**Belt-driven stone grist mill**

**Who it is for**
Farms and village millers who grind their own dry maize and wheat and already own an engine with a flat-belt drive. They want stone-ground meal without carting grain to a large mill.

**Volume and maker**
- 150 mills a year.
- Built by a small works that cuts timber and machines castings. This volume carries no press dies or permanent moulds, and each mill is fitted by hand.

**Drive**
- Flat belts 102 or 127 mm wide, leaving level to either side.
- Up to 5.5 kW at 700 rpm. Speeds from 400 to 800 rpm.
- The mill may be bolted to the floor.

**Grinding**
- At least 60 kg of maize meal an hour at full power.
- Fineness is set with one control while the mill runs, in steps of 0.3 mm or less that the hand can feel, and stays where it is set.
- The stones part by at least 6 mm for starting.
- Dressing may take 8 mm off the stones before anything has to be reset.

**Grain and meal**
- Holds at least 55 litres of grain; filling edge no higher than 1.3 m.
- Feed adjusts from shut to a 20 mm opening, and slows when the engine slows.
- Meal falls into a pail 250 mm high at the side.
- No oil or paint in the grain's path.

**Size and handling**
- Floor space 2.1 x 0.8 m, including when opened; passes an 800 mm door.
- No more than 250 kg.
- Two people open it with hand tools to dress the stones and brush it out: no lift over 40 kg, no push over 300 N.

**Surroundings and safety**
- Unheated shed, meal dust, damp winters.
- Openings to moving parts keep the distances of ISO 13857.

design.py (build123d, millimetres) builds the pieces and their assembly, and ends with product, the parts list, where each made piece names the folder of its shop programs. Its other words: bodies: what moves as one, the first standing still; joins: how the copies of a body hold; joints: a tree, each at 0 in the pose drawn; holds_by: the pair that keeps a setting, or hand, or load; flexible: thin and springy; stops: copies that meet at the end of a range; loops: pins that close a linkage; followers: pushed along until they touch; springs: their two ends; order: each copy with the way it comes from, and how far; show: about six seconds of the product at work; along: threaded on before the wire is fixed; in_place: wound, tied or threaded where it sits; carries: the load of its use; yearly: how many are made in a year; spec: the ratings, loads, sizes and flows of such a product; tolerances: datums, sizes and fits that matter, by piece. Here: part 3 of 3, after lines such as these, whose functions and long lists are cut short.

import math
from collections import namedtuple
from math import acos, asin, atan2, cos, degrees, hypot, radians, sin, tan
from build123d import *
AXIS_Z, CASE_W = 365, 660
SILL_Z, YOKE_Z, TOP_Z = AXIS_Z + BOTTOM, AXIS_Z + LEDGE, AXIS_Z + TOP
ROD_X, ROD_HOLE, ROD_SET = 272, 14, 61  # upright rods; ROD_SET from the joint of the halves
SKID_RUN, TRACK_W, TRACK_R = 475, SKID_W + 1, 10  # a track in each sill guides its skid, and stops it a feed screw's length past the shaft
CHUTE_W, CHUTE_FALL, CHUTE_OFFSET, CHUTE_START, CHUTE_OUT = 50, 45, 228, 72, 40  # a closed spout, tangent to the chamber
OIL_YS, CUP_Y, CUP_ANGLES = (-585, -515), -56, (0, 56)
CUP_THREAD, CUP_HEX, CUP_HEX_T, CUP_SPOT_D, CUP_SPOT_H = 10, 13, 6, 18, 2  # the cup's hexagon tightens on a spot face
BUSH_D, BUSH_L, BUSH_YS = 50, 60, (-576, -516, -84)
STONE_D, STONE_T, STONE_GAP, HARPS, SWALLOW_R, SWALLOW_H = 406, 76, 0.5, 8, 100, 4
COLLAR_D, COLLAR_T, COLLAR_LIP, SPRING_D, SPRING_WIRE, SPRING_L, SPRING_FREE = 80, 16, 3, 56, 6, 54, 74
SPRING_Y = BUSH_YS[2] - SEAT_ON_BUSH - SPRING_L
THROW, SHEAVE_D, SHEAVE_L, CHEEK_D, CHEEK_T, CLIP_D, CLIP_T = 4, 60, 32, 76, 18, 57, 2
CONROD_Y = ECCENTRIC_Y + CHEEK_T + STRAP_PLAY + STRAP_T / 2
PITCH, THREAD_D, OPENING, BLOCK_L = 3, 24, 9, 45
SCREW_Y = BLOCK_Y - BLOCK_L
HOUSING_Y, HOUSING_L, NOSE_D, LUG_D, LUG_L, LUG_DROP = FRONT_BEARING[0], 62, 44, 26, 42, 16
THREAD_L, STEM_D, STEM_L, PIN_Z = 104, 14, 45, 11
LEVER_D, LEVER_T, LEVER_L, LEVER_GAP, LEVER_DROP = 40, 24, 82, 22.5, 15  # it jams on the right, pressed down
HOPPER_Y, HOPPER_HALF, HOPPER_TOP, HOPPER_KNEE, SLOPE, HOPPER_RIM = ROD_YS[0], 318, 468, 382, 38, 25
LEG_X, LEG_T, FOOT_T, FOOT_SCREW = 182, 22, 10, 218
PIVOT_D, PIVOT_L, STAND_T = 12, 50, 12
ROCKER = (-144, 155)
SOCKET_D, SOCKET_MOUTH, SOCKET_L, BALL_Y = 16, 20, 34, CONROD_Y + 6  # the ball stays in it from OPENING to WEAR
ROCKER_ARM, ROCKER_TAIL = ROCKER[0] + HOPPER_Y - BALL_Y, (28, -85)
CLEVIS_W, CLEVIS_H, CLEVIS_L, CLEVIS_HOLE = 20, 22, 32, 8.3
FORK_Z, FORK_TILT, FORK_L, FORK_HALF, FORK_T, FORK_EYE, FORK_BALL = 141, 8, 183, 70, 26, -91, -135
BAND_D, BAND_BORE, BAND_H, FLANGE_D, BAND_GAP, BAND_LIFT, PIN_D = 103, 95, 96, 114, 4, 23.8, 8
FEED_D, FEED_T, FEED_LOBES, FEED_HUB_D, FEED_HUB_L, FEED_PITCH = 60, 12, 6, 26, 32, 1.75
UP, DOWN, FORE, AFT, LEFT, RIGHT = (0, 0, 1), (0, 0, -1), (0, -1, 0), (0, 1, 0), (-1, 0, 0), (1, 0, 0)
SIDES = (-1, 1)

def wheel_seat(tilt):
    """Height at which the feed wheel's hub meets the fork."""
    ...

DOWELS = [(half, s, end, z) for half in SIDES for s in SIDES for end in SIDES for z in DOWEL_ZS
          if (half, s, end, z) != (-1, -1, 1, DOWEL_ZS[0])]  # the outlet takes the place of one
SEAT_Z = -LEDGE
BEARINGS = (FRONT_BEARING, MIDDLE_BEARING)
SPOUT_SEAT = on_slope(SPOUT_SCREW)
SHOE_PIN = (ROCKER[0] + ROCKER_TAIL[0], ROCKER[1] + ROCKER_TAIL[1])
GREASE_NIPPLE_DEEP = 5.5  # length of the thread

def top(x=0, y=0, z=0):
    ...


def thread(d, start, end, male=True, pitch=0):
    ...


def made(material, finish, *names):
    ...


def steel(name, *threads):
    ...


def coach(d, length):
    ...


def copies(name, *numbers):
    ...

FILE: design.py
def run(name, first, last):
    return copies(name, *range(first, last + 1))


def put(names, way, travel):
    return {"put": names if isinstance(names, list) else [names], "from": way, "travel": travel}


def group(name, *steps):
    return {"group": name, "steps": list(steps)}


def first(name):
    return {"put": [name]}


def dowels(half, end):
    return [f"Dowel-{n}" for n, dowel in enumerate(DOWELS, 1) if (dowel[0], dowel[2]) == (half, end)]


def frame_steps(half, stiles):
    return [first(RAILS[half, -1]), put(dowels(half, -1), UP, 40), put(stiles, UP, 40), put(dowels(half, 1), UP, 40), put(RAILS[half, 1], UP, 40)]


IRON, RUST, DARK_WOOD = "#55504f paint", "#6a4d43 paint", "#4d3a34 paint"
STILES = ["Outlet stile-1", *run("Stile", 1, 3)]
RAILS = {(-1, -1): "Bottom rail-1", (1, -1): "Bottom rail-2", (-1, 1): "Outlet rail-1", (1, 1): "Top rail-1"}
RACE_PARTS = ("shaft washer", "balls", "housing washer")
RACES = {"Thrust": "51106, 30 x 47 x 11", "Relief": "51108, 40 x 60 x 13"}
STONE = {"material": "granite", "finish": "#b8b2a8 stone", "grams": 25000}
INWARD = [-Plane(Rot(0, 0, a) * SPOUT_SEAT).z_dir for a in (0, -90, 90, 180)]

TILTS = [degrees(asin(sin(radians(FORK_TILT)) - lift / FORK_L)) for lift in (BAND_LIFT, -BAND_GAP)]  # wide open, shut
FEED_TURNS = [round((wheel_seat(tilt) - wheel_seat(FORK_TILT)) / FEED_PITCH * 360) for tilt in TILTS]
LOCKED = LEVER_GAP / PITCH * 360
BACKED_OFF = (SCREW_Y - HOUSING_Y + HOUSING_L + LEVER_GAP + LEVER_T - THREAD_L) / PITCH * 360
THREAD_LOCKED = [("Hub screw-1", "Pulley-1"), ("Collar screw-1", "Spring collar-1"), ("Sleeve screw-1", "Feed screw-1"), ("Eccentric screw-1", "Eccentric-1"),
                 ("Ball stud-1", "Rocker-1"), ("Tail screw-1", "Receiver-1"), ("Oil cup-3", "Receiver-1"),
                 *[(f"Spout screw-{n + 1}", "Hopper spout-1") for n in range(4)],
                 *[(f"Leg screw-{n + 1}", f"Hopper leg-{n // 2 + 1}") for n in range(4)],
                 *zip(run("Yoke rod", 1, 4) + run("Case rod", 1, 2) + run("Bed rod", 1, 2), run("Nut plate", 1, 6) + run("Skid", 1, 2))]
AXIS, BALL = (0, 0, AXIS_Z), (0, BALL_Y, TOP_Z + ROCKER[1])

product = {
    "name": "Stone grist mill",
    "yearly": 150,
    "pieces": {
        # Painted pieces that have fits, or faces that grain or meal touches, are masked there
        **made("pine", "pine", "Sill", "Top rail", "Outlet rail", "Bottom rail", "Stile", "Outlet stile"),
        **made("maple", "maple", "Shoe rest"),
        **made("felt", "#4a4543 felt", "Oil wick"),
        **made("foam", "#e8e6e0 foam", "Chute gasket"),
        **made("pine", DARK_WOOD, "Front timber", "Lower plank", "Upper plank", "Shaft board", "Middle board", "Upper board", "Edge strip", "Front top board", "Rear top board"),
        **made("plywood", DARK_WOOD, "Back panel"),
        **made("cast iron", IRON, "Yoke", "Front cap", "Middle cap", "Thrust housing", "Pulley", "Receiver", "Rocker stand", "Rocker", "Rod head"),
        **made("cast iron", RUST, "Handwheel", "Lock lever", "Hopper spout", "Hopper leg", "Feed fork", "Feed wheel", "Post foot"),
        **made("cast iron", "cast iron", "Drive iron", "Feed screw", "Eccentric"),
        **made("phosphor bronze", "bronze", "Bush", "Tail bush", "Strap"),
        **made("steel C45", "steel", "Shaft", "Follow block", "Spring collar", "Spring seat", "Ball stud"),
        **made("steel C45", "blackened steel", "Thrust screw", "Connecting rod", "Feed post"),
        **made("mild steel S235", "blackened steel", "Cut-off band", "Nut plate", "Skid"),
        **made("mild steel S235", "steel", "Stone band", "Sweep"),
        **made("stainless steel 304", "brushed stainless steel", "Hopper panel", "Hopper back", "Shoe floor", "Shoe wall", "Shoe clevis", "Meal chute"),
        **made("stainless steel 304", "stainless steel", "Guard bar"),
        **made("spring steel", "spring steel", "Relief spring"),
        "Runner stone": {"bought": "dressed granite millstone 406 x 76 with a square socket", **STONE},
        "Bed stone": {"bought": "dressed granite millstone 406 x 76 with a 92 eye", **STONE},
        "Mortar": {"bought": "cement mortar", "material": "mortar", "finish": "#9a9a94 stone", "grams": 8500},
        "Grout": {"bought": "non-shrink cement grout", "material": "mortar", "finish": "#9a9a94 stone", "grams": 180},
        "Chute sealant": {"bought": "food-grade polyurethane sealant", "material": "polyurethane", "finish": "#e8e6e0 plastic", "grams": 2},
        "Belt": {"bought": "laced flat belt 127 x 5", "material": "rubber", "finish": "#94928c rubber"},
        **{f"{name} {part}": {"bought": f"thrust ball bearing {size}", "material": "bearing steel 100Cr6", "finish": "ground steel"}
           for name, size in RACES.items() for part in RACE_PARTS},
        "Shaft seal": {"bought": "rotary shaft seal 40 x 52 x 7, type AS, nbr", "material": "rubber NBR", "finish": "black rubber"},
        "Oil cup": {**steel("oil cup 40 mm, M10 x 1, long stem", thread(10, 0, -CUP_THREAD, pitch=1)), "finish": "steel"},
        "Grease nipple": {**steel("grease nipple M6, DIN 71412 A, straight", thread(6, -GREASE_NIPPLE_DEEP, 0)), "material": "zinc steel", "finish": "zinc steel", "grams": 3.1},
        "Key": steel("parallel key DIN6885 A 12 x 8 x 50"),
        "Circlip": {**steel("shaft circlip DIN 471 60 x 2, groove 57 x 2.15"), "material": "spring steel", "flexible": True},
        "Runner ring": {**steel("shaft circlip DIN 471 40 x 1.75, groove 37.5 x 1.85"), "material": "spring steel", "flexible": True},
        "Tail ring": {**steel("bore circlip DIN 472 55 x 2, groove 58 x 2.15"), "material": "spring steel", "flexible": True},
        "Tail screw": steel("set screw with dog point ISO 4028 M8 x 12, socket 4", thread(8, 4, 12)),
        "Spring pin": {**steel("slotted spring pin ISO 8752 5 x 28"), "material": "spring steel"},
        "Fork pin": {**steel("slotted spring pin ISO 8752 8 x 28"), "material": "spring steel"},
        "Drag screw": steel("set screw with nylon tip M6 x 8, socket 3", thread(6, 1.6, 8)),  # screw and tip as one piece
        "Pivot screw": steel("shoulder screw 12 x 50, M10, ISO 7379", thread(10, -PIVOT_L, -PIVOT_L - 16)),
        "Shoe screw": steel("shoulder screw 8 x 20, M6, ISO 7379", thread(6, -CLEVIS_W, -CLEVIS_W - 11)),
        "Square nut": steel("square nut DIN 557 M12", thread(12, 0, 10, male=False)),
        "Plate washer": steel("timber washer DIN 440 M12, 44 x 4"),
        "Screw washer": steel("large washer ISO7093 M8, 24 x 2"),
        "Plank screw": coach(8, 140), "Case screw": coach(8, 80), "Fitting screw": coach(8, 40), "Yoke screw": coach(10, 100),
        "Dowel": {"bought": "beech pin 12 x 60", "material": "beech", "finish": "beech"},
        **{name: {"bought": size, "finish": "blackened steel"} for name, size in {
            "Cap bolt": "ISO4017 M12x45", "Housing bolt": "ISO4017 M10x60", "Hub screw": "ISO4026 M12x12", "Sleeve screw": "ISO4026 M8x8",
            "Eccentric screw": "ISO4026 M10x20", "Jam nut": "ISO4032 M12", "Rod nut": "ISO4032 M12", "Pivot nut": "ISO7040 M10",
            "Shoe nut": "ISO7040 M6", "Top washer": "ISO7089 M12", "Strip screw": "WOOD 5x30", "Rest screw": "WOOD 4x40", "Skid screw": "WOOD 6x50",
            "Collar screw": "ISO4026 M8x12", "Case pin": "ISO2338 12x60", "Bush pin": "ISO2338 5x10", "Bed rod": "ROD M12x597",
            "Yoke rod": "ROD M12x375", "Case rod": "ROD M12x685", "Low tie rod": "ROD M12x345", "High tie rod": "ROD M12x290"}.items()},
        **{name: {"bought": size, "finish": "stainless steel"} for name, size in {
            "Pad screw": "ISO7045 M6x20", "Pad nut": "ISO7040 M6", "Spout screw": "ISO7045 M6x8", "Leg screw": "ISO7045 M6x10", "Chute screw": "TAPPING 4.2x16"}.items()},
    },
    "bodies": {
        "frame": ["Yoke-1"],
        "screw": ["Thrust screw-1", "Handwheel-1", "Spring pin-1"],
        "lever": ["Lock lever-1"],
        "block": ["Follow block-1", "Thrust housing washer-1", "Relief housing washer-1", "Spring seat-2"],  # they float with the shaft, and don't turn
        "shaft": ["Shaft-1", *run("Key", 1, 2), "Pulley-1", "Hub screw-1", "Runner ring-1", "Drive iron-1", "Grout-1", "Runner stone-1", "Stone band-1", *run("Sweep", 1, 2),
                  "Feed screw-1", "Sleeve screw-1", "Eccentric-1", "Eccentric screw-1", "Circlip-1", "Spring collar-1", "Collar screw-1", "Grease nipple-1",
                  "Relief shaft washer-1", "Relief balls-1", "Thrust shaft washer-1", "Thrust balls-1"],
        "rod": ["Strap-1", "Connecting rod-1", "Jam nut-1", "Rod head-1"],
        "rocker": ["Rocker-1", "Ball stud-1"],
        "shoe": ["Shoe floor-1", "Shoe wall-1", "Shoe clevis-1", "Shoe screw-1", "Shoe nut-1"],
        "feed wheel": ["Feed wheel-1", "Drag screw-1"],
        "fork": ["Feed fork-1", *run("Fork pin", 1, 2), "Pivot screw-2", "Pivot nut-2"],
        "band": ["Cut-off band-1"],
    },
    "joins": [
        *[[f"Dowel-{n}", other, "glue"] for n, (half, s, end, _) in enumerate(DOWELS, 1) for other in (STILES[half + 1 + (s > 0)], RAILS[half, end])],
        *[[f"Case pin-{n + 1}", RAILS[-1, SIDES[n // 2]], "glue"] for n in range(4)],  # epoxy; they slide into the bed half
        *[[pin, "Yoke-1", "press"] for pin in run("Bush pin", 1, 3)], ["Shaft seal-1", "Receiver-1", "press"],
        *[["Shaft seal-2", half, "press"] for half in ("Yoke-1", "Middle cap-1")], ["Oil wick-1", "Front cap-1", "rests"],
        ["Belt-1", "Yoke-1", "rests"], ["Belt-1", "Sill-1", "rests"],
        ["Bed stone-1", "Mortar-1", "glue"], ["Mortar-1", "Back panel-1", "glue"],
        ["Runner stone-1", "Grout-1", "glue"], ["Grout-1", "Drive iron-1", "glue"],  # stone and iron come off the shaft as one, after the feed screw
        ["Stone band-1", "Runner stone-1", "glue"],  # epoxy
        *[[bead, other, "glue"] for bead in run("Chute sealant", 1, 2) for other in ("Meal chute-1", "Outlet stile-1")],
        ["Chute gasket-1", "Meal chute-1", "glue"],  # self-adhesive; the bed half parts from it freely
        *[[sweeper, "Stone band-1", "weld"] for sweeper in run("Sweep", 1, 2)],
        *[[screw, other, "glue"] for screw, other in THREAD_LOCKED],  # thread-locking compound
        ["Thrust shaft washer-1", "Shaft-1", "press"],  # a j6 seat that only centres it; the spring keeps the bearing together
        ["Relief shaft washer-1", "Spring collar-1", "press"],
        ["Spring pin-1", "Handwheel-1", "press"], ["Spring pin-1", "Thrust screw-1", "press"],
        *[[pin, "Feed fork-1", "press"] for pin in run("Fork pin", 1, 2)],
        *[[end, side, "weld"] for end in ("Hopper panel-1", "Hopper back-1") for side in run("Hopper panel", 2, 3)],  # TIG
        ["Shoe wall-1", "Shoe floor-1", "weld"], ["Shoe clevis-1", "Shoe wall-1", "weld"], ["Guard bar-1", "Meal chute-1", "weld"],  # TIG
    ],
    "joints": [
        # The range is that of new stones; worn ones let it in by WEAR more. Backed off further, the screw leaves the follow block, and twelve turns on it comes out
        {"name": "gap", "type": "screw", "on": "frame", "moves": "screw", "at": AXIS, "axis": AFT, "pitch": PITCH,
         "range": [-OPENING / PITCH * 360, STONE_GAP / PITCH * 360], "holds_by": ["Lock lever-1", "Thrust housing-1"]},
        {"name": "lock", "type": "screw", "on": "screw", "moves": "lever", "at": AXIS, "axis": AFT, "pitch": PITCH, "range": [BACKED_OFF, LOCKED]},
        {"name": "float", "type": "slide", "on": "frame", "moves": "block", "at": AXIS, "axis": AFT, "range": [-OPENING, STONE_GAP]},
        {"name": "shaft", "type": "hinge", "on": "block", "moves": "shaft", "at": AXIS, "axis": FORE},
        {"name": "strap", "type": "hinge", "on": "shaft", "moves": "rod", "at": (0, CONROD_Y, AXIS_Z - THROW), "axis": FORE},
        {"name": "rocker", "type": "hinge", "on": "frame", "moves": "rocker", "at": top(0, *ROCKER).position, "axis": RIGHT,
         "range": [-degrees(asin(2 * THROW / ROCKER_ARM)), 0]},
        # The shoe lies on its rest and works through about 4.5 degrees; by hand it lifts until the band meets the spout
        {"name": "shoe", "type": "hinge", "on": "rocker", "moves": "shoe", "at": top(0, *SHOE_PIN).position, "axis": RIGHT, "range": [-2, 8]},
        # From wide open to shut. Past shut the fork's pins drop away from the band, and the wheel can be run off its post
        {"name": "feed", "type": "screw", "on": "frame", "moves": "feed wheel", "at": top(-ROD_X).position, "axis": UP, "pitch": FEED_PITCH,
         "range": FEED_TURNS, "holds_by": ["Drag screw-1", "Feed post-1"]},
        {"name": "fork", "type": "hinge", "on": "frame", "moves": "fork", "at": top(-LEG_X, 0, FORK_Z).position, "axis": AFT, "range": [tilt - FORK_TILT for tilt in TILTS]},
        {"name": "band", "type": "slide", "on": "frame", "moves": "band", "at": top().position, "axis": UP, "range": [-BAND_GAP, BAND_LIFT]},  # it can also turn
    ],
    "stops": [
        {"joint": "float", "at": STONE_GAP, "between": ["Runner stone-1", "Bed stone-1"]},
        {"joint": "float", "at": -OPENING, "between": ["Follow block-1", "Thrust housing-1"]},
        {"joint": "lock", "at": LOCKED, "between": ["Lock lever-1", "Thrust housing-1"]},
        {"joint": "lock", "at": BACKED_OFF, "between": ["Lock lever-1", "Handwheel-1"]},
        {"joint": "band", "at": BAND_LIFT, "between": ["Cut-off band-1", "Hopper spout-1"]},
        {"joint": "band", "at": -BAND_GAP, "between": ["Cut-off band-1", "Shoe floor-1"]},
    ],
    "loops": [
        {"between": ["rod", "rocker"], "type": "slot", "at": BALL, "axis": RIGHT, "along": AFT},  # a ball that slides in a round socket as the shaft floats
    ],
    "followers": [
        {"joint": "float", "between": ["Follow block-1", "Thrust screw-1"], "toward": -1},
        {"joint": "shoe", "between": ["Shoe floor-1", "Shoe rest-1"], "toward": -1},
        {"joint": "fork", "between": ["Feed fork-1", "Feed wheel-1"], "toward": 1},
        {"joint": "band", "between": ["Cut-off band-1", "Fork pin-1"], "toward": -1},
    ],
    "springs": [{"copy": "Relief spring-1", "from": ["block", (0, SPRING_Y, AXIS_Z)], "to": ["frame", (0, SPRING_Y + SPRING_L, AXIS_Z)]}],
    "order": [
        {"put": run("Sill", 1, 2)}, put(run("Nut plate", 1, 6), DOWN, 30),
        put(["Front timber-1", "Lower plank-1"], UP, 20), put("Upper plank-1", UP, 20),
        group("yoke", first("Yoke-1"), put(run("Bush pin", 1, 3), UP, 15)), put("@yoke", UP, 20),
        put(run("Yoke screw", 1, 4), UP, 110), put(run("Yoke rod", 1, 4), UP, 390), put(run("Square nut", 1, 4), UP, 20),
        group("eccentric", first("Eccentric-1"), put("Strap-1", AFT, 40), put("Circlip-1", AFT, 15)),
        group("collar", first("Spring collar-1"), put([f"Relief {part}-1" for part in RACE_PARTS], AFT, 30), put("Grease nipple-1", UP, 15)),
        group("shaft", first("Shaft-1"), put("@collar", AFT, 590), put("Collar screw-1", UP, 20), put("@eccentric", FORE, 440), put("Eccentric screw-1", DOWN, 30),
              put("Key-1", RIGHT, 20), put("Pulley-1", FORE, 340), put("Hub screw-1", UP, 30), put("Bush-2", FORE, 160), put("Bush-1", FORE, 90),
              put("Spring seat-2", AFT, 560), put("Relief spring-1", AFT, 550), put("Spring seat-1", AFT, 500), put("Bush-3", AFT, 490),
              put("Shaft seal-2", AFT, 430)),
        put("@shaft", UP, 200), put(["Front cap-1", "Middle cap-1"], UP, 150), put(run("Cap bolt", 1, 4), UP, 50), put("Oil wick-1", UP, 15),
        # The housing's bolts and then the thrust screw press the shaft back against the relief spring, and hold it there for the runner's ring
        put([f"Thrust {part}-1" for part in RACE_PARTS], FORE, 50), put("Follow block-1", FORE, 40),
        put("Thrust housing-1", FORE, 30), put(run("Housing bolt", 1, 2), FORE, 70),
        group("screw", first("Thrust screw-1"), put("Lock lever-1", FORE, 90), put("Handwheel-1", FORE, 50),
              put("Spring pin-1", RIGHT, 35)),  # pressed on the bench, with the wheel's hub on a V-block
        put("@screw", FORE, 50),
        put("Shaft board-1", AFT, 410),
        group("chute", first("Meal chute-1"), put("Guard bar-1", AFT, 60)),
        group("runner frame", *frame_steps(-1, STILES[:2]), put("@chute", AFT, 60), put(run("Chute screw", 1, 2), AFT, 70),
              {"put": run("Chute sealant", 1, 2), "in_place": "poured"}, put("Chute gasket-1", AFT, 10), put(run("Case pin", 1, 4), AFT, 40)),
        put("@runner frame", AFT, 460), put("Middle board-1", UP, 200), put("Upper board-1", UP, 120),
        *[{"put": [f"{name}-{n}"], "path": [[0, -145, 0], [150 * s, 0, 0]]} for name in ("Screw washer", "Plank screw") for n, s in enumerate(SIDES, 1)],
        put(run("Screw washer", 3, 6), FORE, 20), put(run("Case screw", 1, 4), FORE, 90),
        put("Runner ring-1", AFT, 360), put("Key-2", RIGHT, 20),
        group("band", first("Stone band-1"), put("Sweep-1", DOWN, 10), put("Sweep-2", UP, 10)),
        group("runner", first("Runner stone-1"), put("@band", FORE, 90), put("Drive iron-1", FORE, 60),
              {"put": ["Grout-1"], "in_place": "poured"}),  # with the stone set true on an arbor; the runner is then balanced
        put("@runner", AFT, 440), put("Feed screw-1", AFT, 300), put("Sleeve screw-1", DOWN, 20),
        group("bed half", *frame_steps(1, STILES[2:]), put("Back panel-1", AFT, 20), put(run("Screw washer", 7, 12), AFT, 20), put(run("Case screw", 5, 10), AFT, 90),
              put("Rear top board-1", UP, 20), put(run("Skid", 1, 2), DOWN, 20), put(run("Skid screw", 1, 2), DOWN, 60), put(run("Bed rod", 1, 2), UP, 610),
              put(run("Top washer", 2, 3), UP, 25), put(run("Square nut", 6, 7), UP, 25),
              put("Mortar-1", FORE, 115), put("Bed stone-1", FORE, 90)),  # the mortar is poured wet, and the stone trued in it to the joint face
        {"put": ["@bed half"], "path": [[0, SKID_RUN, 0], [0, 0, 700]]},
        put(run("Low tie rod", 1, 2) + run("High tie rod", 1, 2), AFT, 360), put(run("Plate washer", 5, 8), FORE, 25), put(run("Square nut", 8, 11), FORE, 25),
        put(run("Plate washer", 1, 4), AFT, 25), put(run("Rod nut", 1, 4), AFT, 25),
        put("Front top board-1", UP, 20), put("Edge strip-1", FORE, 20), put(run("Strip screw", 1, 2), FORE, 40),
        put("Shoe rest-1", UP, 20), put(run("Rest screw", 1, 2), UP, 50),
        put(run("Case rod", 1, 2), UP, 700), put("Top washer-1", UP, 25), put("Square nut-5", UP, 25),
        group("receiver", first("Receiver-1"), put("Shaft seal-1", AFT, 70), put("Tail ring-1", AFT, 50), put("Tail bush-1", AFT, 60),
              put("Tail ring-2", AFT, 15), put("Tail screw-1", LEFT, 20), put("Oil cup-3", UP, 25)),
        put("@receiver", AFT, 150), put(run("Fitting screw", 3, 6), AFT, 50),  # the shaft places it before its screws are driven
        put("Oil cup-1", UP, 20), put("Oil cup-2", (sin(radians(CUP_ANGLES[1])), 0, cos(radians(CUP_ANGLES[1]))), 20),
        put("Connecting rod-1", UP, 30), put("Jam nut-1", UP, 40), put("Rod head-1", UP, 30),
        put("Rocker stand-1", FORE, 10), put(run("Fitting screw", 1, 2), FORE, 45),
        group("rocker", first("Rocker-1"), put("Ball stud-1", FORE, 25)), put("@rocker", AFT, 140),
        put("Pivot screw-1", LEFT, 70), put("Pivot nut-1", RIGHT, 20),
        group("shoe", first("Shoe floor-1"), put("Shoe wall-1", UP, 20), put("Shoe clevis-1", FORE, 20)),
        {"put": ["@shoe"], "path": [[0, 0, 3], [0, 40, 0], [0, 0, 300]]}, put("Shoe screw-1", LEFT, 40), put("Shoe nut-1", RIGHT, 20),
        put(run("Hopper leg", 1, 2), UP, 20), put(run("Fitting screw", 7, 8), UP, 45), put("Post foot-1", UP, 25), put("Cut-off band-1", UP, 100),

        group("fork", first("Feed fork-1"), put("Fork pin-1", FORE, 35), put("Fork pin-2", AFT, 35)), put("@fork", LEFT, 240),
        put("Pivot screw-2", FORE, 70), put("Pivot nut-2", AFT, 20), put("Feed post-1", UP, 140), put("Feed wheel-1", UP, 80), put("Drag screw-1", AFT, 15),
        group("hopper", first("Hopper panel-1"), put("Hopper panel-2", LEFT, 40), put("Hopper panel-3", RIGHT, 40), put("Hopper back-1", AFT, 40),
              put("Hopper spout-1", DOWN, 40), *[put(f"Spout screw-{n + 1}", way, 15) for n, way in enumerate(INWARD)]),
        put("@hopper", UP, 240),
        put(run("Pad screw", 1, 2), -INWARD[0], 25), put(run("Pad nut", 1, 2), INWARD[0], 15),
        put(run("Leg screw", 1, 2), INWARD[1], 15), put(run("Leg screw", 3, 4), INWARD[2], 15),
        {"put": ["Belt-1"], "in_place": "threaded"},  # and then laced
    ],
    "tolerances": {name: {"features": [{"at": (0, y, z), "d": BUSH_D, "size": "H8"} for y in ys]}  # the seats set the bushes' nip, and so the shaft's play
                   for name, ys, z in (("Yoke", [b[1] for b in BEARINGS], SEAT_Z), ("Front cap", [0], 0), ("Middle cap", [0], 0))},
    "carries": [{"on": [*run("Hopper panel", 1, 3), "Hopper back-1"], "newtons": 500}],  # a hopper full of grain
    "spec": {
        "size": [CASE_W + CHUTE_OUT, None, TOP_Z + HOPPER_TOP],
        "loads": [{"joint": "shaft", "newton_metres": 77},
                  {"on": "Pulley-1", "newtons": 1500, "way": RIGHT},  # the belt's pull, for which the owner bolts the sills to the floor
                  {"on": "Runner stone-1", "newtons": 2000, "way": FORE}],  # grinding
        "work": [{"drive": "gap", "by": "hand", "out": "float", "travel": OPENING + STONE_GAP, "newtons": 2700},
                 {"drive": "feed", "by": "finger", "out": "band", "travel": 15, "newtons": 20}],
    },

    "show": [
        {"move": {"gap": -540}, "seconds": 0.7}, {"move": {"gap": 0}, "seconds": 0.7}, {"move": {"lock": LOCKED}, "seconds": 1}, {"move": {"feed": -1440}, "seconds": 1},
        {"move": {"shaft": 1440}, "seconds": 3, "steady": True},
    ],
}
